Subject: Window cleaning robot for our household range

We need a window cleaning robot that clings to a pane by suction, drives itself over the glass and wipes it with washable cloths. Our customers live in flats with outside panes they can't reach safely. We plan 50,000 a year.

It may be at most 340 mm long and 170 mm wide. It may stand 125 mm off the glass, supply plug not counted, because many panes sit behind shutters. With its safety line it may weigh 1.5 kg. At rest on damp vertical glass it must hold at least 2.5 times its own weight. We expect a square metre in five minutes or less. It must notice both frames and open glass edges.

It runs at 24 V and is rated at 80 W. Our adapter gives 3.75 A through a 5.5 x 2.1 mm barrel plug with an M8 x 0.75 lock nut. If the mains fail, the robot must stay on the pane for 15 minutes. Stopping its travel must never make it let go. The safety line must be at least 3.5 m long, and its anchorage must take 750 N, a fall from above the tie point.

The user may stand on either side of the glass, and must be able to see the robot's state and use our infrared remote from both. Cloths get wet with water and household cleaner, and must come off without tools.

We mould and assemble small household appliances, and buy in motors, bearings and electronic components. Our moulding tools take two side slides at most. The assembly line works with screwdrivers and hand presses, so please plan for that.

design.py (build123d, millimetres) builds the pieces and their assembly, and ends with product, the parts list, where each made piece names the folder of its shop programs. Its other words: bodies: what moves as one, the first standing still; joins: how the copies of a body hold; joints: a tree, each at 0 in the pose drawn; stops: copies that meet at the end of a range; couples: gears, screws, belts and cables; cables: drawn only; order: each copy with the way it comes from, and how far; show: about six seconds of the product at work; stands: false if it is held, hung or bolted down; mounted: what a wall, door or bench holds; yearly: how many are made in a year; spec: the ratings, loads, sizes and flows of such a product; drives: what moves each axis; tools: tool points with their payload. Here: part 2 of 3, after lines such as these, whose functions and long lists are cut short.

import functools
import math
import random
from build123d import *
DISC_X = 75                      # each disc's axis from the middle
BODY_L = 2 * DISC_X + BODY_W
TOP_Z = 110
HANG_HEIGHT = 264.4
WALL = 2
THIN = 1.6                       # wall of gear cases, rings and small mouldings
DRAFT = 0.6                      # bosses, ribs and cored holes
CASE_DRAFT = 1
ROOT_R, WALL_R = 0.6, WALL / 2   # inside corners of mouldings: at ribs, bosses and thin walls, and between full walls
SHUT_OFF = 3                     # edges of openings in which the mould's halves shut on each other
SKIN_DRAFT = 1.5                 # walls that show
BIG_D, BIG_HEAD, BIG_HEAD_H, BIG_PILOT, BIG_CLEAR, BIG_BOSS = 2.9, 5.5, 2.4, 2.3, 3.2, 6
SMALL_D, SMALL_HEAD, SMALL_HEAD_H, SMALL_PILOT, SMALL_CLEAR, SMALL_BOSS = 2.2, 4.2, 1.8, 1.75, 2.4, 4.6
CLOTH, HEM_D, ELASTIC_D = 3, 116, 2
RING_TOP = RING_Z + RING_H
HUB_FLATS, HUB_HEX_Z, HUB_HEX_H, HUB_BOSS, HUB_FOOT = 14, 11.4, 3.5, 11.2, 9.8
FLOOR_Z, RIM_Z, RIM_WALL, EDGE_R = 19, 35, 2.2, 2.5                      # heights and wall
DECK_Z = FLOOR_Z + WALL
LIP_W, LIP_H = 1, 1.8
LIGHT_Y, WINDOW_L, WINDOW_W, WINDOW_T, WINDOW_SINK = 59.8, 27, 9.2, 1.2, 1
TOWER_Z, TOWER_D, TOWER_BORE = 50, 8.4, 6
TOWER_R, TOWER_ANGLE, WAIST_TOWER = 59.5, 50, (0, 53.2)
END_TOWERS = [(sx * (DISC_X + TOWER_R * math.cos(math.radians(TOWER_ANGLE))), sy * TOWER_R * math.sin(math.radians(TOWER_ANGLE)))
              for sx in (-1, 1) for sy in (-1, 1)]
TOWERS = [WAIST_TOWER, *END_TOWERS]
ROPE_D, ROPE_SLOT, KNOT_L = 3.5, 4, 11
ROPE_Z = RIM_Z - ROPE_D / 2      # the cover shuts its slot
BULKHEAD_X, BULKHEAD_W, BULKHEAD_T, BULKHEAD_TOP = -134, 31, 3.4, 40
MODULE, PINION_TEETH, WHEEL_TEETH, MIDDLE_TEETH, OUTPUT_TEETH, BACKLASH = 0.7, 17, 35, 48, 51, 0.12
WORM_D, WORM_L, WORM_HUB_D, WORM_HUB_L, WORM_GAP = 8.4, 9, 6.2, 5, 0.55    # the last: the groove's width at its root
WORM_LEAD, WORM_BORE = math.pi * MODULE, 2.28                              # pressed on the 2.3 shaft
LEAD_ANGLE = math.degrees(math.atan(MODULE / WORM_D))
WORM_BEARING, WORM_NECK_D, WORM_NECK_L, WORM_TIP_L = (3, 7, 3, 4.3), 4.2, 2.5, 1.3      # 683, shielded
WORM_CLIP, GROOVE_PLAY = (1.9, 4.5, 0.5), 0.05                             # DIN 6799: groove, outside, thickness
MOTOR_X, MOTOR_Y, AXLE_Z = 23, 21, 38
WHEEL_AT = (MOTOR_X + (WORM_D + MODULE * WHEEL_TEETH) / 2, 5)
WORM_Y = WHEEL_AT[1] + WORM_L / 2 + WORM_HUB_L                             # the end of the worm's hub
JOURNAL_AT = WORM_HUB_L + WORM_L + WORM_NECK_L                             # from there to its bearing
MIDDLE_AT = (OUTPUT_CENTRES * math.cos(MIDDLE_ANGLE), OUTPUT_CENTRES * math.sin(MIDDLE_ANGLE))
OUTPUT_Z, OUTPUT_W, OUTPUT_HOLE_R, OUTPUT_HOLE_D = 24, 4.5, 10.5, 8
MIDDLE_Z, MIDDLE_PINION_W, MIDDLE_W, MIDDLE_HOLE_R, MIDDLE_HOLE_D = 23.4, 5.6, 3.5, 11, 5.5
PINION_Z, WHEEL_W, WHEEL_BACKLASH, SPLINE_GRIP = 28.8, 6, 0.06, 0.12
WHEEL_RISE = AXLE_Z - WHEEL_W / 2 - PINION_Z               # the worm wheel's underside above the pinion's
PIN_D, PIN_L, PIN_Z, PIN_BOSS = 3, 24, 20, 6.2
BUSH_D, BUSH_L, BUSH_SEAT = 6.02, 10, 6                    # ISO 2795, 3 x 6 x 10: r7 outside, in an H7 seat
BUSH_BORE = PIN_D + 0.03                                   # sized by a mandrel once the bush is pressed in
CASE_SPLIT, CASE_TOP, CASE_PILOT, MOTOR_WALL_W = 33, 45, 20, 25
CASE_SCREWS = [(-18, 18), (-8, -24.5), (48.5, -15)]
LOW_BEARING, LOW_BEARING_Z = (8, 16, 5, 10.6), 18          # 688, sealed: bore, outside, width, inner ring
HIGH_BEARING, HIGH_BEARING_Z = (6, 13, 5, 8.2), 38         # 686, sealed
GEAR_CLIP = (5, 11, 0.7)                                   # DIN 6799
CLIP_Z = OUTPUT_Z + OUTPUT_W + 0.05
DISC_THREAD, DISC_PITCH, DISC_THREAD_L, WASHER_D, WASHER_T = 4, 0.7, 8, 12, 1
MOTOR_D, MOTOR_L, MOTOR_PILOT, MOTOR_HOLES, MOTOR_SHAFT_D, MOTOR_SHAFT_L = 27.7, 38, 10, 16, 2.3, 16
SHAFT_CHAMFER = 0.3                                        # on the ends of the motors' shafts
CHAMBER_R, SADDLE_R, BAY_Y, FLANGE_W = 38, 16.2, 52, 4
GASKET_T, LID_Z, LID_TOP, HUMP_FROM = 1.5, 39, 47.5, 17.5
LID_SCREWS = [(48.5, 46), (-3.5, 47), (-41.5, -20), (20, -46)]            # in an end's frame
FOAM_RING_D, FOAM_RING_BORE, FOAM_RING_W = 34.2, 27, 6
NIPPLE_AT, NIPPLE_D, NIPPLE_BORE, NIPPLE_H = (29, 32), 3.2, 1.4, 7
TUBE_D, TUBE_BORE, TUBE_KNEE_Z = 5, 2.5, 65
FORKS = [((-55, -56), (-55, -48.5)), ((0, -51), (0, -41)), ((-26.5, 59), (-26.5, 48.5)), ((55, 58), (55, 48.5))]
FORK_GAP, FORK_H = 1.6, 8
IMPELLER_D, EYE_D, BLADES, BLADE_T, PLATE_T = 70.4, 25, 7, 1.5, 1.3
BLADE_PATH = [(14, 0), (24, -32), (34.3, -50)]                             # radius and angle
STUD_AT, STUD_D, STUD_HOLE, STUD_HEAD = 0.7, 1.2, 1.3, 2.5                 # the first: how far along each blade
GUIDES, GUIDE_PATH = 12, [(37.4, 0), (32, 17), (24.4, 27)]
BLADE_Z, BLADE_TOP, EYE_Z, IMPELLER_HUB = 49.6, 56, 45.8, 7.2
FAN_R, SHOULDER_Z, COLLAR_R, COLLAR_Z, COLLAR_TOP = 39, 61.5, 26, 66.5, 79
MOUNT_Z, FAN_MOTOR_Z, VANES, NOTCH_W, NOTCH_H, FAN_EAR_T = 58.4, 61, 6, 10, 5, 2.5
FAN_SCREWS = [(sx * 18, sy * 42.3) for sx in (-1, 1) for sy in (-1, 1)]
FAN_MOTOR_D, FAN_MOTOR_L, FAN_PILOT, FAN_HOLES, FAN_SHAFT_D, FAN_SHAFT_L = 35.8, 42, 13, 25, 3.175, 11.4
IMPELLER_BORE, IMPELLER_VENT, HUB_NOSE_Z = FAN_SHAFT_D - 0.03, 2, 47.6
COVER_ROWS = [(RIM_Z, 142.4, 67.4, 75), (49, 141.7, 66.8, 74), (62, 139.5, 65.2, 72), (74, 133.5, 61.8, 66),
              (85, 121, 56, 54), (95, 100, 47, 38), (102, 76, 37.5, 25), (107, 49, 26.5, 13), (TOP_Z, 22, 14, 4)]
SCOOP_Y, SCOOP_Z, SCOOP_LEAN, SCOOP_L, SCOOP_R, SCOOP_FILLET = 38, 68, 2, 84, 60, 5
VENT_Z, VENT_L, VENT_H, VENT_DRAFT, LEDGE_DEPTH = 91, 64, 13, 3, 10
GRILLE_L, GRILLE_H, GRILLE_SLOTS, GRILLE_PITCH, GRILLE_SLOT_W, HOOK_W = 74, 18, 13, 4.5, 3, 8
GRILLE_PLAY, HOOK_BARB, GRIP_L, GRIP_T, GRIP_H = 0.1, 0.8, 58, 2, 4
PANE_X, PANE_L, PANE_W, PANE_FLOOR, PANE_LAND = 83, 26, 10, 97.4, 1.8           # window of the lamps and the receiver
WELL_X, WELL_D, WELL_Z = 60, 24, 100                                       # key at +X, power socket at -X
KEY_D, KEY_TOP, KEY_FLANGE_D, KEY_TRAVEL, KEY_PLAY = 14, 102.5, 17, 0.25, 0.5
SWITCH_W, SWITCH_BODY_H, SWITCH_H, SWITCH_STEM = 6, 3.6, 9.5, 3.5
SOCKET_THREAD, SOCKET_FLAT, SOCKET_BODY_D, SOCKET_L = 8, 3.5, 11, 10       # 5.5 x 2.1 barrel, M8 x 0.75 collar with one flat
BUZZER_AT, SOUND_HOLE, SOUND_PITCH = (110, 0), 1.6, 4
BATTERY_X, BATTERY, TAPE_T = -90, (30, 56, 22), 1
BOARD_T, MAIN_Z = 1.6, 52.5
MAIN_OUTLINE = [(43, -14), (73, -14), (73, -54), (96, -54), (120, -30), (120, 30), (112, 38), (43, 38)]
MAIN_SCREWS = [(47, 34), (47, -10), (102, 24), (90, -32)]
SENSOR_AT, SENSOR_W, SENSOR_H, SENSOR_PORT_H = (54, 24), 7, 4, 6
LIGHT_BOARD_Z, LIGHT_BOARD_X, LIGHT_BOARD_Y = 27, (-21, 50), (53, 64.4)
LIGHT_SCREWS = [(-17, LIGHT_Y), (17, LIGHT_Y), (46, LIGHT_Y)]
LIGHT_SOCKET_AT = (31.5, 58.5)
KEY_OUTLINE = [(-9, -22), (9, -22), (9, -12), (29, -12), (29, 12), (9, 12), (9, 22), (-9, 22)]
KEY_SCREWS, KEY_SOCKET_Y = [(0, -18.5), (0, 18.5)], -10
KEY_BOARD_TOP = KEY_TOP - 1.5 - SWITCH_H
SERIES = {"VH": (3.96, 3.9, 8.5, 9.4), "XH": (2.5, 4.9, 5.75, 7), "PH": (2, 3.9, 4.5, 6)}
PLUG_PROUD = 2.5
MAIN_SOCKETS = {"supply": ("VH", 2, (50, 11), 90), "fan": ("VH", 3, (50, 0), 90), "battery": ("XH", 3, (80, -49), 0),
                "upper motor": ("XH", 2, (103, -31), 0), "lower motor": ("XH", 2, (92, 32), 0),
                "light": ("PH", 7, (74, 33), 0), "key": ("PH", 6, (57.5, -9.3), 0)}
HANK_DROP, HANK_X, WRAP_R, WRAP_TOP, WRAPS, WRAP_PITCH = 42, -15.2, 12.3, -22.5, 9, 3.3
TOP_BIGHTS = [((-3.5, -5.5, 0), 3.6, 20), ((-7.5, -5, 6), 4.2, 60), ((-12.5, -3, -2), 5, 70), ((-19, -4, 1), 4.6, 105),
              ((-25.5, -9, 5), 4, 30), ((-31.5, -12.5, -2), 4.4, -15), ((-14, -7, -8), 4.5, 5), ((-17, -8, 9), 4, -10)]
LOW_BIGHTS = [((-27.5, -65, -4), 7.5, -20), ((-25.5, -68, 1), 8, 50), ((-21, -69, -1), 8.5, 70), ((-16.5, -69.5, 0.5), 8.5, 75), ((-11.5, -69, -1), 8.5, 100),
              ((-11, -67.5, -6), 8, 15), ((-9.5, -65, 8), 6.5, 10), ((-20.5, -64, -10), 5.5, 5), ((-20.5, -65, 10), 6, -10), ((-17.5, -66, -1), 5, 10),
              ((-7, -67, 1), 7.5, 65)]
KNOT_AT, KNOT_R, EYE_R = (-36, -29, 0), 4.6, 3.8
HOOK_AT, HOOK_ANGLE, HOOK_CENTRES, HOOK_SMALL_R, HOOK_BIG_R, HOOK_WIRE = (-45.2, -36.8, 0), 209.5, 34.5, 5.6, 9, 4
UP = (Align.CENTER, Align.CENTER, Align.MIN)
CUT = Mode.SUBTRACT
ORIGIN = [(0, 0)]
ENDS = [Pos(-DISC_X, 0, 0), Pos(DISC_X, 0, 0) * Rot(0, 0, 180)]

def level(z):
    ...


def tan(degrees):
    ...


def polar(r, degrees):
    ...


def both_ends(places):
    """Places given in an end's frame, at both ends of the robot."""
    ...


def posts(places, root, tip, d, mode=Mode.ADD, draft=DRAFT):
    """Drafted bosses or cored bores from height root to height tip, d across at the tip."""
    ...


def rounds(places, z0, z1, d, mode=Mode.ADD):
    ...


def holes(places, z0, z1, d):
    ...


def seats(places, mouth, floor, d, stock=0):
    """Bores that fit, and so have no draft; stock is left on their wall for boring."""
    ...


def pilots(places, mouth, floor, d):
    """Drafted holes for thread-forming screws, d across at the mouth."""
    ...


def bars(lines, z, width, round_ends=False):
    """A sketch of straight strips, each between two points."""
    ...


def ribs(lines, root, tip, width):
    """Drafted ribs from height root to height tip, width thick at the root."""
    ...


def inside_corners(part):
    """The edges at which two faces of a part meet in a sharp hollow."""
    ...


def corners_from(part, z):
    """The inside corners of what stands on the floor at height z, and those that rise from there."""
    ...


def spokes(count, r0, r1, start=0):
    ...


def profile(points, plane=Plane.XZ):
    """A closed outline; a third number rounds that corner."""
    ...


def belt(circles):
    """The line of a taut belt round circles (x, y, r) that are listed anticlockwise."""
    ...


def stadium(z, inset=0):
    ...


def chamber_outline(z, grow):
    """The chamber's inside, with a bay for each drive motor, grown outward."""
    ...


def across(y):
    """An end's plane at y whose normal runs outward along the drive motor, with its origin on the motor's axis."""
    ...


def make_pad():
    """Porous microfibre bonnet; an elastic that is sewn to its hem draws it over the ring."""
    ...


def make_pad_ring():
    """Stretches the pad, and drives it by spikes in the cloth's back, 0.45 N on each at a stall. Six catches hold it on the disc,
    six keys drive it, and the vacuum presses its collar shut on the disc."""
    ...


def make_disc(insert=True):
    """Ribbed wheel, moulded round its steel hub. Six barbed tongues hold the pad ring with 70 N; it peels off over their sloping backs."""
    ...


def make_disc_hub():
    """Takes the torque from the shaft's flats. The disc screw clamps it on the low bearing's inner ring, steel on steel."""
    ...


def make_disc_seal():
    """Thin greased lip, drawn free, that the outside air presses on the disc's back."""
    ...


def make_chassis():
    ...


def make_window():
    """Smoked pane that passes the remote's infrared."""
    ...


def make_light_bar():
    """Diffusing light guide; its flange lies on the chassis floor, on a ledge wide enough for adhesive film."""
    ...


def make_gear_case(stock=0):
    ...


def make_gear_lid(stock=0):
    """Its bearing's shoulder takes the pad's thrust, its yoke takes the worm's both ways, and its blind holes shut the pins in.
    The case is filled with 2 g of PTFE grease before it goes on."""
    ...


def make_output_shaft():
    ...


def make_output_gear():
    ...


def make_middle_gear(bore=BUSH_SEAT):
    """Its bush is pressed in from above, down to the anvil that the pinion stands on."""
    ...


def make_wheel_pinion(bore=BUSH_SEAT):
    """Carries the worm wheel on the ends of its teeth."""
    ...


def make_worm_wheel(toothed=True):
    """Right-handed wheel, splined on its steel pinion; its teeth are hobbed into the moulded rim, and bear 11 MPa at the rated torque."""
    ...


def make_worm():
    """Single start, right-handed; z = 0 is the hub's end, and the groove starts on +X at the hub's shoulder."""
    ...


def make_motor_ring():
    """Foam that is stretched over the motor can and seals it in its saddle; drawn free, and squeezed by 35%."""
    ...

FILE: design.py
# ---------------------------------------------------------------- chamber lid and fan
def gasket_outline():
    """One of two like halves, which run from one motor ring round to the other."""
    band = chamber_outline(0, FLANGE_W) - chamber_outline(0, 0)
    with BuildSketch() as gasket:
        add(band)
        with Locations(both_ends([(MOTOR_X, BAY_Y)])):
            Rectangle(2 * SADDLE_R, 4 * FLANGE_W, mode=CUT)
    return gasket.faces().sort_by(Axis.X)[0]


def make_chamber_gasket():
    with BuildPart() as gasket:
        extrude(gasket_outline(), amount=GASKET_T, dir=(0, 0, 1))
    return gasket.part


def lid_body(inset):
    """The chamber lid as a solid, or with inset = WALL the room inside it, which is open at the motors' tails."""
    with BuildPart() as body:
        with BuildSketch(level(LID_Z)):
            SlotCenterToCenter(2 * DISC_X, 2 * (CHAMBER_R + WALL - inset))
        extrude(amount=LID_TOP - inset - LID_Z, taper=1)
        fillet(body.edges().group_by(Axis.Z)[-1], 2.5 - inset)
        with BuildPart(mode=Mode.PRIVATE) as hump:
            with BuildSketch(across(HUMP_FROM)):
                Circle(SADDLE_R + WALL - inset)
            extrude(amount=BAY_Y + FLANGE_W + inset - HUMP_FROM)
            split(bisect_by=level(LID_Z))
            split(bisect_by=Plane((0, HUMP_FROM + inset, LID_Z), z_dir=(0, 1, -tan(2))))
            split(bisect_by=Plane((0, BAY_Y + FLANGE_W + inset, LID_Z), z_dir=(0, -1, -tan(SHUT_OFF if inset else 2))))
            fillet(hump.faces().sort_by(Axis.Y)[0].edges().filter_by(GeomType.LINE, reverse=True), WALL_R + WALL - inset)
        with Locations(ENDS):
            add(hump.part)
    return body.part


def make_chamber_lid():
    ears = [(p, q) for p, q in zip(both_ends(LID_SCREWS), both_ends([(44, 40.5), (2.5, 40.5), (-36.5, -17.5), (20, -40.5)]))]
    w, l, _ = BATTERY
    with BuildPart() as lid:
        add(lid_body(0))
        extrude(chamber_outline(LID_Z, FLANGE_W), amount=WALL)
        fillet([edge for edge in inside_corners(lid.part) if abs(edge.center().Y) < BAY_Y], WALL_R)
        extrude(bars(ears, LID_Z, 8, round_ends=True), amount=WALL)
        posts(FAN_SCREWS, LID_Z, LID_TOP, BIG_BOSS + 0.4)
        add(lid_body(WALL), mode=CUT)
        holes(both_ends(LID_SCREWS), LID_Z, LID_Z + WALL, BIG_CLEAR)
        pilots(FAN_SCREWS, LID_TOP, LID_Z + 0.9, BIG_PILOT)
        # fan inlet, and the pilot ring of the fan housing
        revolve(profile([(FAN_R - WALL - 1.2, LID_TOP), (FAN_R - WALL, LID_TOP), (FAN_R - WALL, LID_TOP + 1),
                         (FAN_R - WALL - 0.3, LID_TOP + 1.5), (FAN_R - WALL - 1.2, LID_TOP + 1.5)]), Axis.Z)
        holes(ORIGIN, LID_TOP - WALL, LID_TOP, EYE_D + 2 * PLATE_T + 1)
        # board bosses and the nipple of the pressure tube
        posts(MAIN_SCREWS, LID_TOP - 0.5, MAIN_Z, SMALL_BOSS)
        pilots(MAIN_SCREWS, MAIN_Z, LID_TOP - 0.5, SMALL_PILOT)
        posts([NIPPLE_AT], LID_TOP - 0.5, LID_TOP + NIPPLE_H, NIPPLE_D, draft=1)
        posts([NIPPLE_AT], LID_TOP + NIPPLE_H, LID_TOP - WALL, NIPPLE_BORE, CUT)
        # battery cradle, and low ribs against the vacuum
        sides = [((BATTERY_X + s * (w / 2 + 1), -14), (BATTERY_X + s * (w / 2 + 1), 14)) for s in (-1, 1)]
        stops = [((BATTERY_X + 2, s * (l / 2 + 1)), (BATTERY_X + 12, s * (l / 2 + 1))) for s in (-1, 1)]
        ribs(sides + stops, LID_TOP - 0.2, LID_TOP + 7, 1.3)
        grid = [((-72, y), (-42, y)) for y in (-24, -8, 8)] + [((x, -33), (x, 13)) for x in (-65, -50)]
        extrude(bars(grid, LID_TOP, 1.2), amount=1.5)
        fillet(corners_from(lid.part, LID_TOP).filter_by_position(Axis.X, -BODY_L, -FAN_R - 1), ROOT_R)
        # forks for the leads
        extrude(bars([(root, (x, y + math.copysign(3, y))) for (x, y), root in FORKS], LID_Z, 5), amount=WALL)
        tines = [((x - 2, y + side * (FORK_GAP + THIN) / 2), (x + 2, y + side * (FORK_GAP + THIN) / 2)) for (x, y), _ in FORKS for side in (-1, 1)]
        ribs(tines, LID_Z + WALL - 0.2, LID_Z + WALL + FORK_H, THIN)
    return lid.part


def arcs(path, count):
    """Like arcs round the fan's axis, each through three points of radius and angle."""
    return [Edge.make_three_point_arc(*(polar(r, a + k * 360 / count) for r, a in path)) for k in range(count)]


def stud_places():
    return [tuple(blade @ STUD_AT)[:2] for blade in arcs(BLADE_PATH, BLADES)]


def stud_heads(mode):
    """Each stud, once staked, fills its hole and countersink in the shroud."""
    under = BLADE_Z - PLATE_T
    rounds(stud_places(), under, BLADE_Z, STUD_HOLE, mode)
    posts(stud_places(), under, under + (STUD_HEAD - STUD_HOLE) / 2, STUD_HOLE, mode, draft=45)


def impeller_body():
    with BuildPart() as body:
        rounds(ORIGIN, BLADE_TOP, BLADE_TOP + PLATE_T, IMPELLER_D + 4 * ROOT_R)
        with BuildSketch(level(BLADE_TOP)):
            for blade in arcs(BLADE_PATH, BLADES):
                SlotArc(blade, BLADE_T)
        extrude(amount=BLADE_Z - BLADE_TOP, taper=DRAFT)
        posts(ORIGIN, BLADE_TOP, HUB_NOSE_Z, IMPELLER_HUB - 1, draft=3)
        fillet(inside_corners(body.part), PLATE_T / 2)
        rounds(ORIGIN, HUB_NOSE_Z - 1, FAN_MOTOR_Z, IMPELLER_D, Mode.INTERSECT)          # the rim, where the blades' fillets run out
        holes(ORIGIN, HUB_NOSE_Z, BLADE_TOP, IMPELLER_VENT)
    return body.part


def impeller_bore():
    """Reamed down to a step, on which the motor's shaft stops."""
    seats(ORIGIN, BLADE_TOP + PLATE_T, FAN_MOTOR_Z - FAN_SHAFT_L, IMPELLER_BORE)


def make_impeller():
    """Back plate, hub and backward-curved blades, whose tips run at 77 m/s and give 3.4 kPa; a stud on each blade is staked over the shroud."""
    # the staked wheel is balanced to G6.3 on its bore by nicking the rim; the nick differs from wheel to wheel and is left out
    with BuildPart() as impeller:
        add(impeller_body())
        stud_heads(Mode.ADD)
        impeller_bore()
    return impeller.part


def make_shroud():
    eye, under = EYE_D / 2, BLADE_Z - PLATE_T
    with BuildPart() as shroud:
        revolve(profile([(eye, EYE_Z), (eye + PLATE_T, EYE_Z), (eye + PLATE_T, under, 0.4), (IMPELLER_D / 2, under), (IMPELLER_D / 2, BLADE_Z), (eye, BLADE_Z, 1.4)]), Axis.Z)
        stud_heads(CUT)
    return shroud.part


def motor_way():
    """Room for the fan motor between the vanes, and the two wire notches in the collar."""
    with BuildPart() as way:
        posts(ORIGIN, COLLAR_TOP, FAN_MOTOR_Z, FAN_MOTOR_D + 0.4, draft=SHUT_OFF)
        with BuildSketch(level(COLLAR_TOP)):
            Rectangle(2 * COLLAR_R + 4, NOTCH_W)
        extrude(amount=-NOTCH_H, taper=8)
    return way.part


def make_fan_housing():
    """Guide vanes under the shoulder take the swirl out of the air, which leaves upward between collar and motor, and cools it."""
    with BuildPart() as guides:
        with BuildSketch(level(COLLAR_Z)):
            for guide in arcs(GUIDE_PATH, GUIDES):
                SlotArc(guide, THIN)
        extrude(amount=MOUNT_Z - COLLAR_Z, taper=CASE_DRAFT)
        revolve(profile([(COLLAR_R - 1.3, MOUNT_Z), (FAN_R - 1, MOUNT_Z), (FAN_R - 2.2, SHOULDER_Z - 0.7), (COLLAR_R - 1.3, COLLAR_Z - 0.7)]),
                Axis.Z, mode=Mode.INTERSECT)
    with BuildPart() as housing:
        revolve(profile([(FAN_R + 0.2, LID_TOP), (FAN_R, SHOULDER_Z, 5), (COLLAR_R + 0.2, COLLAR_Z, 2), (COLLAR_R, COLLAR_TOP), (COLLAR_R - 1.8, COLLAR_TOP),
                         (COLLAR_R - 1.6, COLLAR_Z - 1.5, 2), (FAN_R - WALL, SHOULDER_Z - 1.4, 3), (FAN_R - WALL + 0.2, LID_TOP)]), Axis.Z)
        add(guides.solids())
        rounds(ORIGIN, MOUNT_Z, FAN_MOTOR_Z, FAN_MOTOR_D + 0.4)
        ribs(spokes(VANES, FAN_MOTOR_D / 2 - 1, COLLAR_R - 0.6, 180 / VANES), COLLAR_TOP, MOUNT_Z, WALL)
        add(motor_way(), mode=CUT)
        extrude(bars([(p, Vector(p).normalized() * (FAN_R - 0.8)) for p in FAN_SCREWS], LID_TOP, 7.4), amount=FAN_EAR_T)
        rounds(FAN_SCREWS, LID_TOP, LID_TOP + FAN_EAR_T, 7.4)
        holes(FAN_SCREWS, LID_TOP, LID_TOP + FAN_EAR_T, BIG_CLEAR)
        holes(ORIGIN, MOUNT_Z, FAN_MOTOR_Z, FAN_PILOT + 0.1)
        with Locations(Pos(0, 0, MOUNT_Z) * Rot(180, 0, 0)):
            with GridLocations(0, FAN_HOLES, 1, 2):
                CounterSinkHole(1.7, 3.4, FAN_MOTOR_Z - MOUNT_Z, 90)
    return housing.part


# ---------------------------------------------------------------- cover
def cover_section(z, half_l, half_w, straight):
    with BuildSketch(level(z)) as section:
        with BuildLine():
            for side, start in ((1, -90), (-1, 90)):
                add(Edge.make_ellipse(half_l - straight, half_w, Plane((side * straight, 0, 0)), start, start + 180))
                Line((-straight, side * half_w), (straight, side * half_w))
        make_face()
    return section.sketch.face()


@functools.cache
def cover_body(inset, corner=0):
    """The dome with its two upright finger scoops, two wells and the window's pocket, shrunk by inset; corner rounds the rims of scoops and wells."""
    rows = []
    for k, (z, half_l, half_w, straight) in enumerate(COVER_ROWS):
        below, above = COVER_ROWS[max(k - 1, 0)], COVER_ROWS[min(k + 1, len(COVER_ROWS) - 1)]
        side, end = (math.atan2(below[i] - above[i], above[0] - below[0]) for i in (2, 1))
        sink = inset * math.sin(side) if k else 0
        rows.append((z - sink, half_l - (inset - sink * math.sin(end)) / math.cos(end), half_w - inset * math.cos(side), straight))
    height = TOP_Z + 2 - SCOOP_Z
    with BuildPart() as scoop:
        with BuildSketch(level(SCOOP_Z + height)):
            SlotCenterToCenter(SCOOP_L, 2 * (SCOOP_R + height * tan(SCOOP_LEAN) + inset / math.cos(math.radians(SCOOP_LEAN))))
        extrude(amount=-height - inset, taper=SCOOP_LEAN)
        fillet(scoop.edges().group_by(Axis.Z)[0], SCOOP_FILLET + inset)
    with BuildPart() as well:
        posts(ORIGIN, TOP_Z + 2, WELL_Z - inset, WELL_D + 1.7 * inset, draft=10)
        fillet(well.edges().group_by(Axis.Z)[0], 1 + inset)
    with BuildPart() as pocket:
        with BuildSketch(level(PANE_FLOOR - inset)):
            with Locations((PANE_X, 0)):
                SlotOverall(PANE_L + 0.3 + 1.7 * inset, PANE_W + 0.3 + 1.7 * inset, rotation=90)
        extrude(amount=TOP_Z - PANE_FLOOR, taper=-10)
    with BuildPart() as dome:
        loft([cover_section(*row) for row in rows])
        for hollow, places in ((scoop, GridLocations(0, 2 * (SCOOP_Y + SCOOP_R), 1, 2)), (well, GridLocations(2 * WELL_X, 0, 2, 1))):
            with places:
                add(hollow.part, mode=CUT)
            if corner:
                fillet(dome.edges(Select.NEW), corner)
        add(pocket.part, mode=CUT)
    return dome.part


# the flat of each scoop: origin in the middle of the vent, Z outward
VENTS = [Rot(0, 0, turn) * Pos(0, (VENT_Z - SCOOP_Z) * tan(SCOOP_LEAN) - SCOOP_Y, VENT_Z) * Rot(90 - SCOOP_LEAN, 0, 0) for turn in (0, 180)]
KEY_BOSSES = [(WELL_X + x, y) for x, y in KEY_SCREWS]


def socket_collar(z, play=0):
    """The flat keeps the power socket from turning with the plug's lock nut."""
    with BuildSketch(level(z)) as collar:
        Circle(SOCKET_THREAD / 2 + play)
        with Locations((SOCKET_FLAT + play, 0)):
            Rectangle(SOCKET_THREAD, SOCKET_THREAD, align=(Align.MIN, Align.CENTER), mode=CUT)
    return collar.sketch


def vent_way(outward):
    """A vent from the inside of the wall outward, drafted for the slide that forms it."""
    shrink = 2 * WALL * tan(VENT_DRAFT)
    with BuildPart() as vent:
        with BuildSketch(level(-WALL)):
            Rectangle(VENT_L - shrink, VENT_H - shrink)
        extrude(amount=WALL + outward, taper=-VENT_DRAFT)
    return vent.part


def make_cover():
    with BuildPart() as ledge:            # rib at a vent's end, behind which the grille's hook snaps
        with BuildSketch(level(TOP_Z)):
            with Locations([(side * (VENT_L / 2 - (TOP_Z - VENT_Z) * tan(DRAFT) + 0.9), -SCOOP_Y + 10) for side in (-1, 1)]):
                Rectangle(1.8, 20)
        extrude(amount=VENT_Z - VENT_H / 2 - TOP_Z, taper=DRAFT)
        split(bisect_by=Plane(VENTS[0]).offset(-LEDGE_DEPTH))
    with BuildPart() as inside:
        with PolarLocations(0, 2):
            add(ledge.solids())
        posts(TOWERS, TOP_Z - 20, TOWER_Z, BIG_BOSS)
        ribs([((x, y), (x + math.copysign(8 * math.cos(math.radians(TOWER_ANGLE)), x), y + math.copysign(8 * math.sin(math.radians(TOWER_ANGLE)), y)))
              for x, y in END_TOWERS], TOP_Z - 30, TOWER_Z, 1.5)
        posts(KEY_BOSSES, TOP_Z, KEY_BOARD_TOP, SMALL_BOSS)
        pilots(TOWERS, TOWER_Z, TOP_Z - 20, BIG_PILOT)
        pilots(KEY_BOSSES, KEY_BOARD_TOP, TOP_Z, SMALL_PILOT)
        add(cover_body(WALL / 2), mode=Mode.INTERSECT)
    with BuildPart() as cover:
        add(cover_body(0))
        add(cover_body(WALL, WALL_R), mode=CUT)
        extrude(stadium(RIM_Z, RIM_WALL - LIP_W - 0.1), amount=LIP_H + 0.2, mode=CUT)
        add(inside.solids())
        with Locations(VENTS):
            add(vent_way(1), mode=CUT)
        with BuildSketch(level(PANE_FLOOR)):
            with Locations((PANE_X, 0)):
                SlotOverall(PANE_L - 2 * PANE_LAND, PANE_W - 2 * PANE_LAND, rotation=90)
        extrude(amount=-WALL, mode=CUT)
        holes([(WELL_X, 0)], WELL_Z - WALL, WELL_Z, KEY_D + 0.6)
        extrude(socket_collar(WELL_Z - WALL, 0.1).moved(Pos(-WELL_X, 0, 0)), amount=WALL, mode=CUT)
        holes([BUZZER_AT, *((BUZZER_AT[0] + x, y) for x, y in (polar(SOUND_PITCH, k * 60) for k in range(6)))], SCOOP_Z, TOP_Z, SOUND_HOLE)
    return cover.part


def make_cover_window():
    """Smoked pane over the lamps and the receiver that serve a user on the cover's side."""
    with BuildPart() as pane:
        with BuildSketch():
            SlotOverall(PANE_L, PANE_W, rotation=90)
        extrude(amount=WINDOW_T)
        fillet(pane.edges().group_by(Axis.Z)[-1], 0.4)
    return pane.part


def hook_pair(outline):
    """An outline along the grille, at both its ends; it narrows away from the grille, as the steel that forms a barb must."""
    flank = [(HOOK_W / 2 + z * tan(SHUT_OFF), z) for z in (THIN, -2 * LEDGE_DEPTH)]
    with BuildPart() as pair:
        for side in (-1, 1):
            extrude(profile([(side * x, z) for x, z in outline]), amount=HOOK_W, both=True)
        extrude(profile([*flank, *((-y, z) for y, z in flank[::-1])], Plane.YZ), amount=GRILLE_L, both=True, mode=Mode.INTERSECT)
    return pair.solids()


def hook_windows():
    depth, face, tip = THIN + LEDGE_DEPTH + 0.1, VENT_L / 2 - 0.3, VENT_L / 2 + HOOK_BARB
    return hook_pair([(face, THIN), (face + depth * tan(DRAFT), THIN - depth), (tip, THIN - depth), (tip + depth * tan(SHUT_OFF), THIN)])


def make_grille():
    """Lies on the scoop's flat, located both ways by its rails; a hook at each end bites 0.6 behind the cover's ribs.
    The fingertips hook under its lip, below the slots."""
    edge, catch = VENT_L / 2 - WALL * tan(VENT_DRAFT) - GRILLE_PLAY, -LEDGE_DEPTH - 0.1
    with BuildPart() as grille:
        with BuildSketch():
            RectangleRounded(GRILLE_L, GRILLE_H, 6)
        extrude(amount=THIN)
        fillet(grille.edges().group_by(Axis.Z)[-1], 1)
        with BuildSketch():
            Rectangle(2 * edge, VENT_H - VENT_L + 2 * edge)
            Rectangle(VENT_L, VENT_H - 2.6, mode=CUT)
        extrude(amount=-WALL)
        lip_y = (GRIP_T - GRILLE_H) / 2 + 1.1
        extrude(bars([((-GRIP_L / 2, lip_y), (GRIP_L / 2, lip_y))], THIN, GRIP_T, round_ends=True), amount=GRIP_H, taper=SKIN_DRAFT)
        fillet(grille.edges().group_by(Axis.Z)[-1], 0.6)
        with BuildSketch():
            with GridLocations(GRILLE_PITCH, 0, GRILLE_SLOTS, 1):
                SlotOverall(VENT_H - 2.8, GRILLE_SLOT_W, rotation=90)
        extrude(amount=THIN, mode=CUT)
        add(hook_pair([(edge - 1.2, 0), (edge, 0), (edge, catch), (edge + HOOK_BARB, catch), (edge + HOOK_BARB, catch - 0.4),
                       (edge - 0.2, catch - 2.2), (edge - 1, catch - 2.2)]))
        add(hook_windows(), mode=CUT)
    return grille.part


def make_key():
    """Soft cap stretched over the switch's stem; its flange stands clear of the cover and only keeps it from being picked out."""
    r, flange_top, roof = KEY_D / 2, WELL_Z - WALL - KEY_PLAY, KEY_BOARD_TOP + SWITCH_H
    foot, stem = flange_top - 1.2, SWITCH_STEM / 2 - 0.15
    with BuildPart() as key:
        revolve(profile([(0, KEY_TOP), (r - 0.1, KEY_TOP, 1), (r, flange_top), (KEY_FLANGE_D / 2, flange_top), (KEY_FLANGE_D / 2, foot), (r - 1.3, foot),
                         (r - 1.4, roof), (stem + 1.3, roof), (stem + 1.2, foot), (stem + 0.3, foot), (stem, foot + 0.3), (stem, roof), (0, roof)]), Axis.Z)
    return key.part


# ---------------------------------------------------------------- boards and battery tape
def main_board_outline():
    with BuildSketch() as board:
        Polygon(MAIN_OUTLINE, align=None)
        fillet(board.vertices(), 2)
    return board.face()


def light_board_outline():
    """Lies face down in the robot, so its Y is mirrored."""
    (x0, x1), (y0, y1) = LIGHT_BOARD_X, LIGHT_BOARD_Y
    with BuildSketch() as board:
        with Locations((x0, -y1)):
            Rectangle(x1 - x0, y1 - y0, align=Align.MIN)
        with Locations((0, -WAIST_TOWER[1])):
            Circle(TOWER_D / 2 + 0.6, mode=CUT)
        fillet(board.vertices(), 1)
    return board.face()


def key_board_outline():
    with BuildSketch() as board:
        Polygon(KEY_OUTLINE, align=None)
        fillet(board.vertices(), 2)
    return board.face()


def bare_board(outline, screws, power_pins=()):
    with BuildPart() as board:
        extrude(outline, amount=BOARD_T, dir=(0, 0, 1))
        holes(screws, 0, BOARD_T, SMALL_CLEAR)
        if power_pins:
            holes(power_pins, 0, BOARD_T, 1.7)
    return board.part


def make_main_board():
    pins = [(x, y + (k - (count - 1) / 2) * SERIES["VH"][0]) for series, count, (x, y), _ in MAIN_SOCKETS.values() if series == "VH" for k in range(count)]
    return bare_board(main_board_outline(), MAIN_SCREWS, pins)


def make_light_board():
    return bare_board(light_board_outline(), [(x, -y) for x, y in LIGHT_SCREWS])


def make_key_board():
    return bare_board(key_board_outline(), KEY_SCREWS)


def make_battery_tape():
    with BuildPart() as tape:
        with BuildSketch():
            RectangleRounded(BATTERY[0] - 6, BATTERY[1] - 12, 2)
        extrude(amount=TAPE_T)
    return tape.part


# ---------------------------------------------------------------- bought parts
def make_motor_can(d, length, pilot, pilot_h, spacing, thread, shaft_d):
    """Brushed can motor: its face at z = 0, the can toward +z, two solder tags on its end cap."""
    with BuildPart() as can:
        rounds(ORIGIN, 0, length, d)
        fillet(can.edges().group_by(Axis.Z)[0], 0.8)
        rounds(ORIGIN, -pilot_h, 0, pilot)
        rounds(ORIGIN, length, length + 2.5, pilot - 2)
        with BuildSketch(level(length)):
            for k in range(4):
                SlotArc(Edge.make_circle(0.27 * d, start_angle=k * 90 + 25, end_angle=k * 90 + 65), 1.6)
        extrude(amount=-1.5, mode=CUT)
        with Locations([(side * (d / 2 - 3.5), 0, length) for side in (-1, 1)]):
            Box(0.5, 2.8, 2.5, align=UP)
        holes([(-spacing / 2, 0), (spacing / 2, 0)], 0, 5, thread)
        holes(ORIGIN, -pilot_h, length + 2.5, shaft_d + 0.08)
    return can.part


def make_motor_shaft(d, reach, length):
    with BuildPart() as shaft:
        rounds(ORIGIN, -reach, length + 3, d)
        chamfer(shaft.edges().filter_by(GeomType.CIRCLE), SHAFT_CHAMFER)
    return shaft.part


def make_bearing_ring(size, outer):
    bore, outside, width, split_d = size
    with BuildPart() as ring:
        rounds(ORIGIN, 0, width, outside if outer else split_d)
        if outer:
            chamfer(ring.edges().filter_by(GeomType.CIRCLE), 0.3)
        holes(ORIGIN, 0, width, split_d + 0.4 if outer else bore)
    return ring.part


def make_pin():
    with BuildPart() as pin:
        rounds(ORIGIN, 0, PIN_L, PIN_D)
        chamfer(pin.edges().filter_by(GeomType.CIRCLE), 0.3)
    return pin.part


def make_bush():
    """As it sits in its gear: the press closes the bore, and a sizing mandrel then opens it to run on the m6 pin."""
    with BuildPart() as bush:
        rounds(ORIGIN, 0, BUSH_L, BUSH_D)
        holes(ORIGIN, 0, BUSH_L, BUSH_BORE)
        chamfer(bush.edges().filter_by(GeomType.CIRCLE), 0.3)
    return bush.part


def make_clip(size):
    bore, outside, thickness = size
    with BuildPart() as clip:
        with BuildSketch():
            Circle(outside / 2)
            Circle(bore / 2, mode=CUT)
            Polygon((0, -0.43 * bore), (outside, -0.53 * bore), (outside, 0.53 * bore), (0, 0.43 * bore), align=None, mode=CUT)
        extrude(amount=thickness)
    return clip.part


def make_hem_elastic():
    with BuildPart() as elastic:
        Torus(HEM_D / 2 - ELASTIC_D / 2 + 0.2, ELASTIC_D / 2)
    return elastic.part


def make_washer():
    with BuildPart() as washer:
        rounds(ORIGIN, 0, WASHER_T, WASHER_D)
        holes(ORIGIN, 0, WASHER_T, DISC_THREAD + 0.3)
    return washer.part

def make_pan_screw(d, length, head, head_h, pointed=False):
    point = (0.1 * d, 0.8 * d) if pointed else (0.38 * d, 0.12 * d)
    with BuildPart() as screw:
        revolve(profile([(0, -length), (point[0], -length), (d / 2, point[1] - length), (d / 2, 0), (head / 2, 0), (head / 2, head_h, head_h / 2), (0, head_h)]), Axis.Z)
        with BuildSketch(level(head_h)):
            Rectangle(d, d / 4)
            Rectangle(d / 4, d)
        extrude(amount=-0.6 * head_h, mode=CUT)
    return screw.part


def make_fan_motor_screw():
    """ISO 10642 M3 x 6; z = 0 is the top of its head."""
    with BuildPart() as screw:
        revolve(profile([(0, -6), (1.2, -6), (1.5, -5.7), (1.5, -1.86), (3.36, 0), (0, 0)]), Axis.Z)
        with BuildSketch():
            RegularPolygon(1, 6, major_radius=False)
        extrude(amount=-1.2, mode=CUT)
    return screw.part


def make_power_socket():
    with BuildPart() as socket:
        rounds(ORIGIN, -SOCKET_L, 0, SOCKET_BODY_D)
        extrude(socket_collar(0), amount=SOCKET_L)
        holes(ORIGIN, 0.5, SOCKET_L, 5.7)
        rounds(ORIGIN, 0, SOCKET_L - 1.5, 2)
        with Locations([(0, y, -SOCKET_L - 3) for y in (-2.5, 2.5)]):
            Box(2.5, 0.5, 3, align=UP)
    return socket.part


def make_socket_nut():
    with BuildPart() as nut:
        with BuildSketch():
            RegularPolygon(6.5, 6, major_radius=False)
        extrude(amount=4)
        revolve(profile([(SOCKET_THREAD / 2, 0), (6.5, 0), (7.6, 0.8), (7.6, 3.2), (6.5, 4), (SOCKET_THREAD / 2, 4)]), Axis.Z, mode=Mode.INTERSECT)
    return nut.part


def make_switch():
    with BuildPart() as switch:
        Box(SWITCH_W, SWITCH_W, SWITCH_BODY_H, align=UP)
        holes(ORIGIN, 2 - KEY_TRAVEL, SWITCH_BODY_H, SWITCH_STEM + 0.1)
    return switch.part


def make_switch_stem():
    with BuildPart() as stem:
        rounds(ORIGIN, 2, SWITCH_H, SWITCH_STEM)
    return stem.part


def make_pressure_sensor():
    with BuildPart() as sensor:
        Box(SENSOR_W, SENSOR_W, SENSOR_H, align=UP)
        rounds(ORIGIN, SENSOR_H, SENSOR_H + SENSOR_PORT_H, NIPPLE_D)
        holes(ORIGIN, SENSOR_H, SENSOR_H + SENSOR_PORT_H, NIPPLE_BORE)
    return sensor.part


def make_pressure_tube():
    """Arches from the chamber's nipple to the sensor's port."""
    start, end = Vector(*NIPPLE_AT, LID_TOP + 1), Vector(*SENSOR_AT, MAIN_Z + BOARD_T + SENSOR_H + 1)
    knees = [Vector(p.X, p.Y, TUBE_KNEE_Z) for p in (start, end)]
    with BuildPart() as tube:
        with BuildLine() as path:
            Line(start, knees[0])
            TangentArc(*knees, tangent=(0, 0, 1))
            Line(knees[1], end)
        with BuildSketch(Plane(start)):
            Circle(TUBE_D / 2)
            Circle(TUBE_BORE / 2, mode=CUT)
        sweep(path=path.wire())
    return tube.part


def make_battery():
    with BuildPart() as battery:
        Box(*BATTERY, align=UP)
        fillet(battery.edges().filter_by(Axis.Y), 3)
    return battery.part


def plug_outline(series, pins, z, tight=0):
    """The plug's section, with the rib that keys it."""
    pitch, more, width, _ = SERIES[series]
    with BuildSketch(level(z)) as outline:
        Rectangle((pins - 1) * pitch + more - 1.6 + tight, width - 1.6 + tight)
        with Locations((0, 0.8 - width / 2)):
            Rectangle(1.2, 1.6)
    return outline.sketch


def make_header(series, pins):
    pitch, more, width, height = SERIES[series]
    with BuildPart() as header:
        Box((pins - 1) * pitch + more, width, height, align=UP)
        extrude(plug_outline(series, pins, 1.5), amount=height, mode=CUT)
    return header.part


def make_plug(series, pins):
    pitch, more, width, height = SERIES[series]
    with BuildPart() as plug:
        extrude(plug_outline(series, pins, 1.5, tight=0.04), amount=height - 1.5)
        with Locations((0, 0, height)):
            Box((pins - 1) * pitch + more - 0.4, width - 1, PLUG_PROUD, align=UP)
    return plug.part


def make_rope_end():
    """The rope inside the chassis, with its barrel knot behind the bulkhead; Z runs inward from the rim."""
    seat = BODY_L / 2 + BULKHEAD_X + BULKHEAD_T / 2
    with BuildPart() as rope:
        rounds(ORIGIN, 0, seat + KNOT_L, ROPE_D)
        with Locations([(0, 0, seat + ROPE_D / 2 + k * 3.2) for k in range(3)]):
            Torus(3, ROPE_D / 2)
    return rope.part


def make_rope_fall():
    """The length that hangs between the chassis and the hank."""
    with BuildPart() as rope:
        rounds(ORIGIN, -HANK_DROP - 1, 0, ROPE_D)
    return rope.part


def bight(centre, radius, twist, root):
    """One loop of the hank, from a place inside the wraps out round its bend."""
    centre, root = Vector(centre), Vector(root)
    along = (centre - root).normalized()
    normal = along.cross(along.cross(Vector(math.sin(math.radians(twist)), 0, math.cos(math.radians(twist))))).normalized()
    path = Plane(root, x_dir=along, z_dir=normal) * belt([(0, 0, 2.6), ((centre - root).length, 0, radius)])
    with BuildPart() as loop:
        with BuildSketch(Plane(path @ 0, z_dir=path % 0)):
            Circle(ROPE_D / 2 + 0.1)
        sweep(path=path)
    return loop.part


HOOK_PLACE = Pos(HOOK_AT) * Rot(0, 0, HOOK_ANGLE)
EYE_PLACE = HOOK_PLACE * Pos(-HOOK_SMALL_R, 0, 0) * Rot(90, 0, 0)


def make_rope_eye():
    """The turn of rope round the hook's small bend."""
    with BuildPart() as eye:
        Torus(EYE_R, ROPE_D / 2)
    return eye.part


def make_rope_hank():
    """The rope as it is sold, coiled and wrapped, with the knot of its eye."""
    wrap_end = WRAP_TOP - (WRAPS - 1) * WRAP_PITCH
    with BuildPart() as hank:
        with Locations(Pos(HANK_X, (WRAP_TOP + wrap_end) / 2, 0) * Rot(90, 0, 0)):
            Cylinder(WRAP_R - 0.7, WRAP_TOP - wrap_end)
        with Locations([Pos(HANK_X, WRAP_TOP - k * WRAP_PITCH, 0) * Rot(90, 0, 0) for k in range(WRAPS)]):
            Torus(WRAP_R, ROPE_D / 2)
        for bights, y in ((TOP_BIGHTS, WRAP_TOP - 8), (LOW_BIGHTS, wrap_end + 8)):
            for (x, end, z), radius, twist in bights:
                add(bight((x, end, z), radius, twist, (HANK_X + 0.25 * (x - HANK_X), y, 0.6 * z)))
        with Locations(Pos(HANK_X - 4, WRAP_TOP + 4.5, 0) * Rot(0, 0, 8) * Rot(100, 0, 0)):
            Torus(WRAP_R - 0.5, ROPE_D / 2)
        add(bight(Vector(KNOT_AT) + (1, 1, 0), 2.2, 20, (HANK_X - 7, WRAP_TOP + 4, 1)))
        with Locations(Pos(KNOT_AT) * Rot(0, 0, 35)):
            Sphere(KNOT_R + 0.3)
            for place, radius in ((Pos(1.9, 0, 0) * Rot(0, 80, 0), KNOT_R), (Pos(-1.5, 0, 0) * Rot(0, 108, 0), KNOT_R + 0.4)):
                with Locations(place):
                    Torus(radius, ROPE_D / 2)
        with Locations(EYE_PLACE):
            Torus(EYE_R, ROPE_D / 2 - 0.1, mode=CUT)
    return hank.part


HOOK_SLANT = math.degrees(math.asin((HOOK_BIG_R - HOOK_SMALL_R) / HOOK_CENTRES))
GATE_PLACE = Rot(0, 0, HOOK_SLANT) * Pos(0, HOOK_SMALL_R, 0) * Rot(0, 90, 0)      # Z along the gate's side
GATE_FROM, GATE_TO = 2, 27


def make_hook():
    path = belt([(0, 0, HOOK_SMALL_R), (HOOK_CENTRES, 0, HOOK_BIG_R)])
    with BuildPart() as hook:
        with BuildSketch(Plane(path @ 0, z_dir=path % 0)):
            Circle(HOOK_WIRE / 2)
        sweep(path=path)
        with Locations(GATE_PLACE * Pos(0, 0, GATE_FROM)):
            Box(6, 6, GATE_TO - GATE_FROM, align=UP, mode=CUT)
            Box(1.5, 3.4, 6, align=UP)                    # tongue on which the gate is riveted
    return hook.part


def make_hook_gate():
    with BuildPart() as gate:
        rounds(ORIGIN, GATE_FROM + 0.3, GATE_TO, HOOK_WIRE + 0.5)
        chamfer(gate.edges().filter_by(GeomType.CIRCLE), 0.5)
        with Locations(Pos(0, 0, GATE_FROM + 3.2) * Rot(0, 90, 0)):
            Cylinder(1, HOOK_WIRE + 1.3)
        with Locations((0, 0, GATE_FROM)):
            Box(1.5, 6, 6.4, align=UP, mode=CUT)
    return gate.part


# ---------------------------------------------------------------- places
HANG = Plane((0, 0, HANG_HEIGHT), x_dir=(0, 0, 1), z_dir=(0, 1, 0)).location
DRIVES = [HANG * end for end in ENDS]
FLIP = Rot(180, 0, 0)
MAIN_TOP = MAIN_Z + BOARD_T
ROPE_EXIT = (-BODY_L / 2, 0, ROPE_Z)
HANK = Pos(0, ROPE_Z, HANG_HEIGHT - BODY_L / 2 - HANK_DROP) * Rot(90, 0, 0)
KEY_BOARD_PLACE = Pos(WELL_X, 0, KEY_BOARD_TOP - BOARD_T)
SOCKET_PLACE = Pos(-WELL_X, 0, WELL_Z - WALL)
# every header: series, pins, place in the robot
HEADERS = {name: (series, pins, Pos(*at, MAIN_TOP) * Rot(0, 0, turn)) for name, (series, pins, at, turn) in MAIN_SOCKETS.items()}
HEADERS["light board"] = ("PH", 7, Pos(*LIGHT_SOCKET_AT, LIGHT_BOARD_Z + BOARD_T))
HEADERS["key board"] = ("PH", 6, KEY_BOARD_PLACE * Pos(0, KEY_SOCKET_Y, 0) * FLIP)


def meshed(centre, turn, teeth, other, other_teeth):
    """How far a gear at other is turned to mesh with one at centre."""
    line = math.degrees(math.atan2(other[1] - centre[1], other[0] - centre[0]))
    return line + 180 + ((line - turn) * teeth + 180) / other_teeth


MIDDLE_TURN = meshed((0, 0), 0, OUTPUT_TEETH, MIDDLE_AT, PINION_TEETH)
WHEEL_TURN = meshed(MIDDLE_AT, MIDDLE_TURN, MIDDLE_TEETH, WHEEL_AT, PINION_TEETH)
WORM_TURN = -WHEEL_TEETH * (WHEEL_TURN - 180) - 360 * (WHEEL_W * tan(LEAD_ANGLE) + WORM_L) / 2 / WORM_LEAD
MOTOR_PLACE = across(MOTOR_Y).location
WORM_PLACE = across(WORM_Y).location * FLIP * Rot(0, 0, WORM_TURN)
JOURNAL_PLACE = across(WORM_Y - JOURNAL_AT).location * FLIP
FAN_MOTOR_PLACE = Pos(0, 0, FAN_MOTOR_Z) * Rot(0, 0, 90)


def spot(*point, frame=HANG):
    return list((frame * Pos(point)).position)


def way(*direction, frame=HANG):
    return [round(v, 6) for v in (frame * Pos(direction)).position - frame.position]


def at_ends(place, piece):
    return [drive * place * piece for drive in DRIVES]


def on_headers(kind, piece):
    return [HANG * place * piece for series, pins, place in HEADERS.values() if (series, pins) == kind]


if __name__ == "__main__":
    big_screw = make_pan_screw(BIG_D, 9.5, BIG_HEAD, BIG_HEAD_H, pointed=True)
    long_screw = make_pan_screw(BIG_D, 13, BIG_HEAD, BIG_HEAD_H, pointed=True)
    small_screw = make_pan_screw(SMALL_D, 6.5, SMALL_HEAD, SMALL_HEAD_H, pointed=True)
    motor_screw, fan_motor_screw, pin, grille = make_pan_screw(2.5, 5, 5, 2.1), make_fan_motor_screw(), make_pin(), make_grille()
    gasket, bush = make_chamber_gasket(), make_bush()
    assembly = Compound(children=[
        HANG * make_chassis(),  # Chassis-1
        HANG * Pos(0, LIGHT_Y, FLOOR_Z + WINDOW_SINK - WINDOW_T) * make_window(),  # Window-1
        HANG * Pos(0, LIGHT_Y, DECK_Z) * make_light_bar(),  # Light bar-1
        *at_ends(Pos(), make_disc_seal()),  # Disc seal
        *at_ends(Pos(), make_pad()),  # Pad
        *at_ends(Pos(0, 0, RING_TOP + CLOTH / 2), make_hem_elastic()),  # Hem elastic
        *at_ends(Pos(), make_pad_ring()),  # Pad ring
        *at_ends(Pos(), make_disc()),  # Disc
        *at_ends(Pos(), make_disc_hub()),  # Disc hub
        *at_ends(Pos(0, 0, HUB_FOOT - WASHER_T), make_washer()),  # Disc washer
        *at_ends(Pos(0, 0, HUB_FOOT - WASHER_T) * FLIP, make_pan_screw(DISC_THREAD, 8, 8, 3.1)),  # Disc screw
        *at_ends(Pos(), make_gear_case()),  # Gear case
        *at_ends(Pos(), make_gear_lid()),  # Gear lid
        *at_ends(Pos(), make_output_shaft()),  # Output shaft
        *at_ends(Pos(0, 0, OUTPUT_Z), make_output_gear()),  # Output gear
        *at_ends(Pos(0, 0, CLIP_Z), make_clip(GEAR_CLIP)),  # Gear clip
        *at_ends(Pos(0, 0, LOW_BEARING_Z), make_bearing_ring(LOW_BEARING, outer=True)),  # Low bearing outer
        *at_ends(Pos(0, 0, LOW_BEARING_Z), make_bearing_ring(LOW_BEARING, outer=False)),  # Low bearing inner
        *at_ends(Pos(0, 0, HIGH_BEARING_Z), make_bearing_ring(HIGH_BEARING, outer=True)),  # High bearing outer
        *at_ends(Pos(0, 0, HIGH_BEARING_Z), make_bearing_ring(HIGH_BEARING, outer=False)),  # High bearing inner
        *at_ends(Pos(*MIDDLE_AT, MIDDLE_Z) * Rot(0, 0, MIDDLE_TURN), make_middle_gear()),  # Middle gear
        *at_ends(Pos(*WHEEL_AT, PINION_Z) * Rot(0, 0, WHEEL_TURN), make_wheel_pinion()),  # Wheel pinion
        *at_ends(Pos(*WHEEL_AT, PINION_Z + WHEEL_RISE) * Rot(0, 0, WHEEL_TURN), make_worm_wheel()),  # Worm wheel
        *[drive * place * bush for drive in DRIVES for place in (Pos(*MIDDLE_AT, MIDDLE_Z), Pos(*WHEEL_AT, PINION_Z))],  # Gear bush
        *[drive * Pos(*at, PIN_Z) * pin for drive in DRIVES for at in (MIDDLE_AT, WHEEL_AT)],  # Gear pin
        *at_ends(WORM_PLACE, make_worm()),  # Worm
        *at_ends(JOURNAL_PLACE, make_bearing_ring(WORM_BEARING, outer=True)),  # Worm bearing outer
        *at_ends(JOURNAL_PLACE, make_bearing_ring(WORM_BEARING, outer=False)),  # Worm bearing inner
        *at_ends(JOURNAL_PLACE * Pos(0, 0, WORM_BEARING[2]), make_clip(WORM_CLIP)),  # Worm clip
        *at_ends(MOTOR_PLACE, make_motor_can(MOTOR_D, MOTOR_L, MOTOR_PILOT, THIN, MOTOR_HOLES, 2.5, MOTOR_SHAFT_D)),  # Drive motor
        *at_ends(MOTOR_PLACE, make_motor_shaft(MOTOR_SHAFT_D, MOTOR_SHAFT_L, MOTOR_L)),  # Drive motor shaft
        *[drive * MOTOR_PLACE * Pos(side * MOTOR_HOLES / 2, 0, -THIN - (CASE_TOP - AXLE_Z) * tan(DRAFT)) * FLIP * motor_screw for drive in DRIVES for side in (-1, 1)],  # Motor screw
        *at_ends(across(BAY_Y + (FLANGE_W - FOAM_RING_W) / 2).location, make_motor_ring()),  # Motor ring
        *[drive * Pos(*at, CASE_SPLIT + WALL) * long_screw for drive in DRIVES for at in CASE_SCREWS],  # Case screw
        HANG * make_chamber_lid(),  # Chamber lid-1
        *[HANG * Rot(0, 0, turn) * Pos(0, 0, LID_Z - GASKET_T) * gasket for turn in (0, 180)],  # Chamber gasket
        *[HANG * Pos(*at, LID_Z + WALL) * big_screw for at in both_ends(LID_SCREWS)],  # Lid screw
        HANG * make_fan_housing(),  # Fan housing-1
        HANG * FAN_MOTOR_PLACE * make_motor_can(FAN_MOTOR_D, FAN_MOTOR_L, FAN_PILOT, 2.5, FAN_HOLES, 3, FAN_SHAFT_D),  # Fan motor-1
        HANG * FAN_MOTOR_PLACE * make_motor_shaft(FAN_SHAFT_D, FAN_SHAFT_L, FAN_MOTOR_L),  # Fan motor shaft-1
        *[HANG * Pos(0, side * FAN_HOLES / 2, MOUNT_Z + 0.04) * FLIP * fan_motor_screw for side in (-1, 1)],  # Fan motor screw
        HANG * make_impeller(),  # Impeller-1
        HANG * make_shroud(),  # Shroud-1
        *[HANG * Pos(*at, LID_TOP + FAN_EAR_T) * big_screw for at in FAN_SCREWS],  # Fan screw
        HANG * Pos(BATTERY_X, 0, LID_TOP) * make_battery_tape(),  # Battery tape-1
        HANG * Pos(BATTERY_X, 0, LID_TOP + TAPE_T) * make_battery(),  # Battery-1
        HANG * Pos(0, 0, MAIN_Z) * make_main_board(),  # Main board-1
        HANG * Pos(*SENSOR_AT, MAIN_TOP) * make_pressure_sensor(),  # Pressure sensor-1
        HANG * make_pressure_tube(),  # Pressure tube-1
        HANG * Pos(0, 0, LIGHT_BOARD_Z + BOARD_T) * FLIP * make_light_board(),  # Light board-1
        HANG * KEY_BOARD_PLACE * make_key_board(),  # Key board-1
        *[HANG * Pos(*at, MAIN_TOP) * small_screw for at in MAIN_SCREWS],  # Main board screw
        *[HANG * Pos(*at, LIGHT_BOARD_Z + BOARD_T) * small_screw for at in LIGHT_SCREWS],  # Light board screw
        *[HANG * KEY_BOARD_PLACE * Pos(*at, 0) * FLIP * small_screw for at in KEY_SCREWS],  # Key board screw
        *on_headers(("VH", 2), make_header("VH", 2)),  # VH2 header
        *on_headers(("VH", 2), make_plug("VH", 2)),  # VH2 plug
        *on_headers(("VH", 3), make_header("VH", 3)),  # VH3 header
        *on_headers(("VH", 3), make_plug("VH", 3)),  # VH3 plug
        *on_headers(("XH", 2), make_header("XH", 2)),  # XH2 header
        *on_headers(("XH", 2), make_plug("XH", 2)),  # XH2 plug
        *on_headers(("XH", 3), make_header("XH", 3)),  # XH3 header
        *on_headers(("XH", 3), make_plug("XH", 3)),  # XH3 plug
        *on_headers(("PH", 6), make_header("PH", 6)),  # PH6 header
        *on_headers(("PH", 6), make_plug("PH", 6)),  # PH6 plug
        *on_headers(("PH", 7), make_header("PH", 7)),  # PH7 header
        *on_headers(("PH", 7), make_plug("PH", 7)),  # PH7 plug
        HANG * make_cover(),  # Cover-1
        HANG * Pos(PANE_X, 0, PANE_FLOOR) * make_cover_window(),  # Cover window-1
        *[HANG * vent * grille for vent in VENTS],  # Grille
        HANG * Pos(WELL_X, 0, 0) * make_key(),  # Key-1
        HANG * Pos(WELL_X, 0, KEY_BOARD_TOP) * make_switch(),  # Key switch-1
        HANG * Pos(WELL_X, 0, KEY_BOARD_TOP) * make_switch_stem(),  # Key switch stem-1
        HANG * SOCKET_PLACE * make_power_socket(),  # Power socket-1
        HANG * Pos(-WELL_X, 0, WELL_Z) * make_socket_nut(),  # Socket nut-1
        *[HANG * Pos(*at, TOWER_Z - WALL) * FLIP * big_screw for at in TOWERS],  # Cover screw
        HANG * Pos(ROPE_EXIT) * Rot(0, 90, 0) * make_rope_end(),  # Rope end-1
        HANG * Pos(ROPE_EXIT) * Rot(0, 90, 0) * make_rope_fall(),  # Rope fall-1
        HANK * make_rope_hank(),  # Rope hank-1
        HANK * EYE_PLACE * make_rope_eye(),  # Rope eye-1
        HANK * HOOK_PLACE * make_hook(),  # Snap hook-1
        HANK * HOOK_PLACE * GATE_PLACE * make_hook_gate(),  # Snap hook gate-1
    ])


# ---------------------------------------------------------------- wiring
def cable(d, finish, points):
    """A smooth run through points on the body."""
    points = [Vector(p) for p in points]
    ways = [(points[min(k + 1, len(points) - 1)] - points[max(k - 1, 0)]).normalized() for k in range(len(points))]
    return {"d": d, "finish": finish, "through": [["body", spot(*p), way(*w)] for p, w in zip(points, ways)]}


def pin_ends(header, k):
    """Two points on the wire that rises from pin k of a plug, the plug's last."""
    series, pins, place = HEADERS[header]
    pitch, _, _, height = SERIES[series]
    return [tuple((place * Pos((k - (pins - 1) / 2) * pitch, 0, height + PLUG_PROUD + rise)).position) for rise in (3, 0)]


def lead(d, colours, starts, route, spread, header, every=1):
    """Wires side by side, from their own first points along one route to a plug on the main board; every = 2 leaves a pin free between them."""
    middle = (len(colours) - 1) / 2
    return [cable(d, f"{colour} plastic", [*starts[k], *(Vector(p) + Vector(spread) * (k - middle) for p in route), *pin_ends(header, every * k)])
            for k, colour in enumerate(colours)]


def motor_tags(end):
    """From each tag of a drive motor up over its tail."""
    tag, y = MOTOR_D / 2 - 3.5, MOTOR_Y + MOTOR_L + 2.5
    return [[tuple((end * Pos(MOTOR_X + side * tag, y + out, AXLE_Z + rise)).position) for out, rise in ((0, 0), (0.3, 4))] for side in (-1, 1)]


def in_fork(k):
    (x, y), _ = FORKS[k]
    return [(x + along, y, LID_Z + WALL + FORK_H / 2) for along in (-5, 0, 5)]


PAIR, ROPE_BLACK = ["red", "black"], "#1c1b19 fabric"
FAN_TAG = (FAN_MOTOR_D / 2 - 3.5, FAN_MOTOR_Z + FAN_MOTOR_L + 2)
# the supply lead (250) and the key lead (170) lie in loops: plugging them in while the cover lies beside the chassis takes 200 and 140
CABLES = [
    *lead(1.8, PAIR, [[(-WELL_X, y, WELL_Z - WALL - SOCKET_L - drop) for drop in (3, 6)] for y in (-2.5, 2.5)],
          [(-69, -9, 77), (-88, -18, 76), (-108, -10, 76), (-108, 10, 76), (-88, 20, 76), (-58, 22, 76), (-30, 26, 74), (0, 31, 74), (26, 22, 76), (44, 13, 76)],
          (0, 0, 2), "supply"),
    *lead(1.8, PAIR[::-1], [[(x, side * FAN_TAG[0], FAN_TAG[1]) for x in (1.4, 6)] + [(20, side * 9, 104)] for side in (-1, 1)],
          [(32, 0, 96), (42, 0, 80)], (0, 3, 0), "fan", every=2),
    *lead(1.5, ["red", "white", "black"], [[(BATTERY_X + x, -BATTERY[1] / 2 - out, 60) for out in (0, 4)] for x in (2, 0, -2)],
          [(-84, -45, 55), (-72, -54, 48), *in_fork(0), (-28, -53.5, 45), *in_fork(1), (14, -51, 48), (27, -50, 56),
           (50, -46, 60.5), (68, -43, 64), (78, -43, 68)], (0, 0, 1.7), "battery"),
    *lead(1.3, PAIR, motor_tags(ENDS[0]),
          [(-37, 60.5, 46), *in_fork(2), (0, 61, 45), (30, 62, 47), *in_fork(3), (70, 55, 50), (85, 47, 61), (91, 38, 70)], (0, 0, -1.5), "lower motor"),
    *lead(1.3, PAIR, motor_tags(ENDS[1])[::-1], [(70, -60, 47), (82, -58, 54), (92, -51, 63), (101, -38, 70)], (0, 0, -1.5), "upper motor"),
    *lead(1, ["white"] * 7, [pin_ends("light board", k)[::-1] for k in range(7)],
          [(36, 54, 50), (54, 47, 58), (69, 41, 65), (73, 36, 69)], (1.5, 0, 0), "light"),
    *lead(1, ["white"] * 6, [pin_ends("key board", k)[::-1] for k in range(6)],
          [(70, -19, 76), (94, -24, 76), (113, -15, 75), (117, 5, 74), (106, 21, 75), (85, 22, 75), (69, 11, 73), (60, -1, 70)], (0, 0, 1.2), "key"),
]


# ---------------------------------------------------------------- lists for the product
def copies(name, count, first=1):
    return [f"{name}-{k}" for k in range(first, first + count)]


def made(material, finish):
    return {"material": material, "finish": finish}


def tapped(d, pitch, spacing):
    return [{"male": False, "d": d, "pitch": pitch, "from": [x, 0, 0], "to": [x, 0, 5]} for x in (-spacing / 2, spacing / 2)]


def put(names, direction=None, travel=0, frame=HANG, **more):
    step = {"put": names if isinstance(names, list) else [names], **more}
    return {**step, "from": way(*direction, frame=frame), "travel": travel} if direction else step


def header_copies(name):
    """The header and the plug of one connection."""
    kind = HEADERS[name][:2]
    number = [n for n, h in HEADERS.items() if h[:2] == kind].index(name) + 1
    return f"{kind[0]}{kind[1]} header-{number}", f"{kind[0]}{kind[1]} plug-{number}"


BLACK = "#1f1e1c plastic"
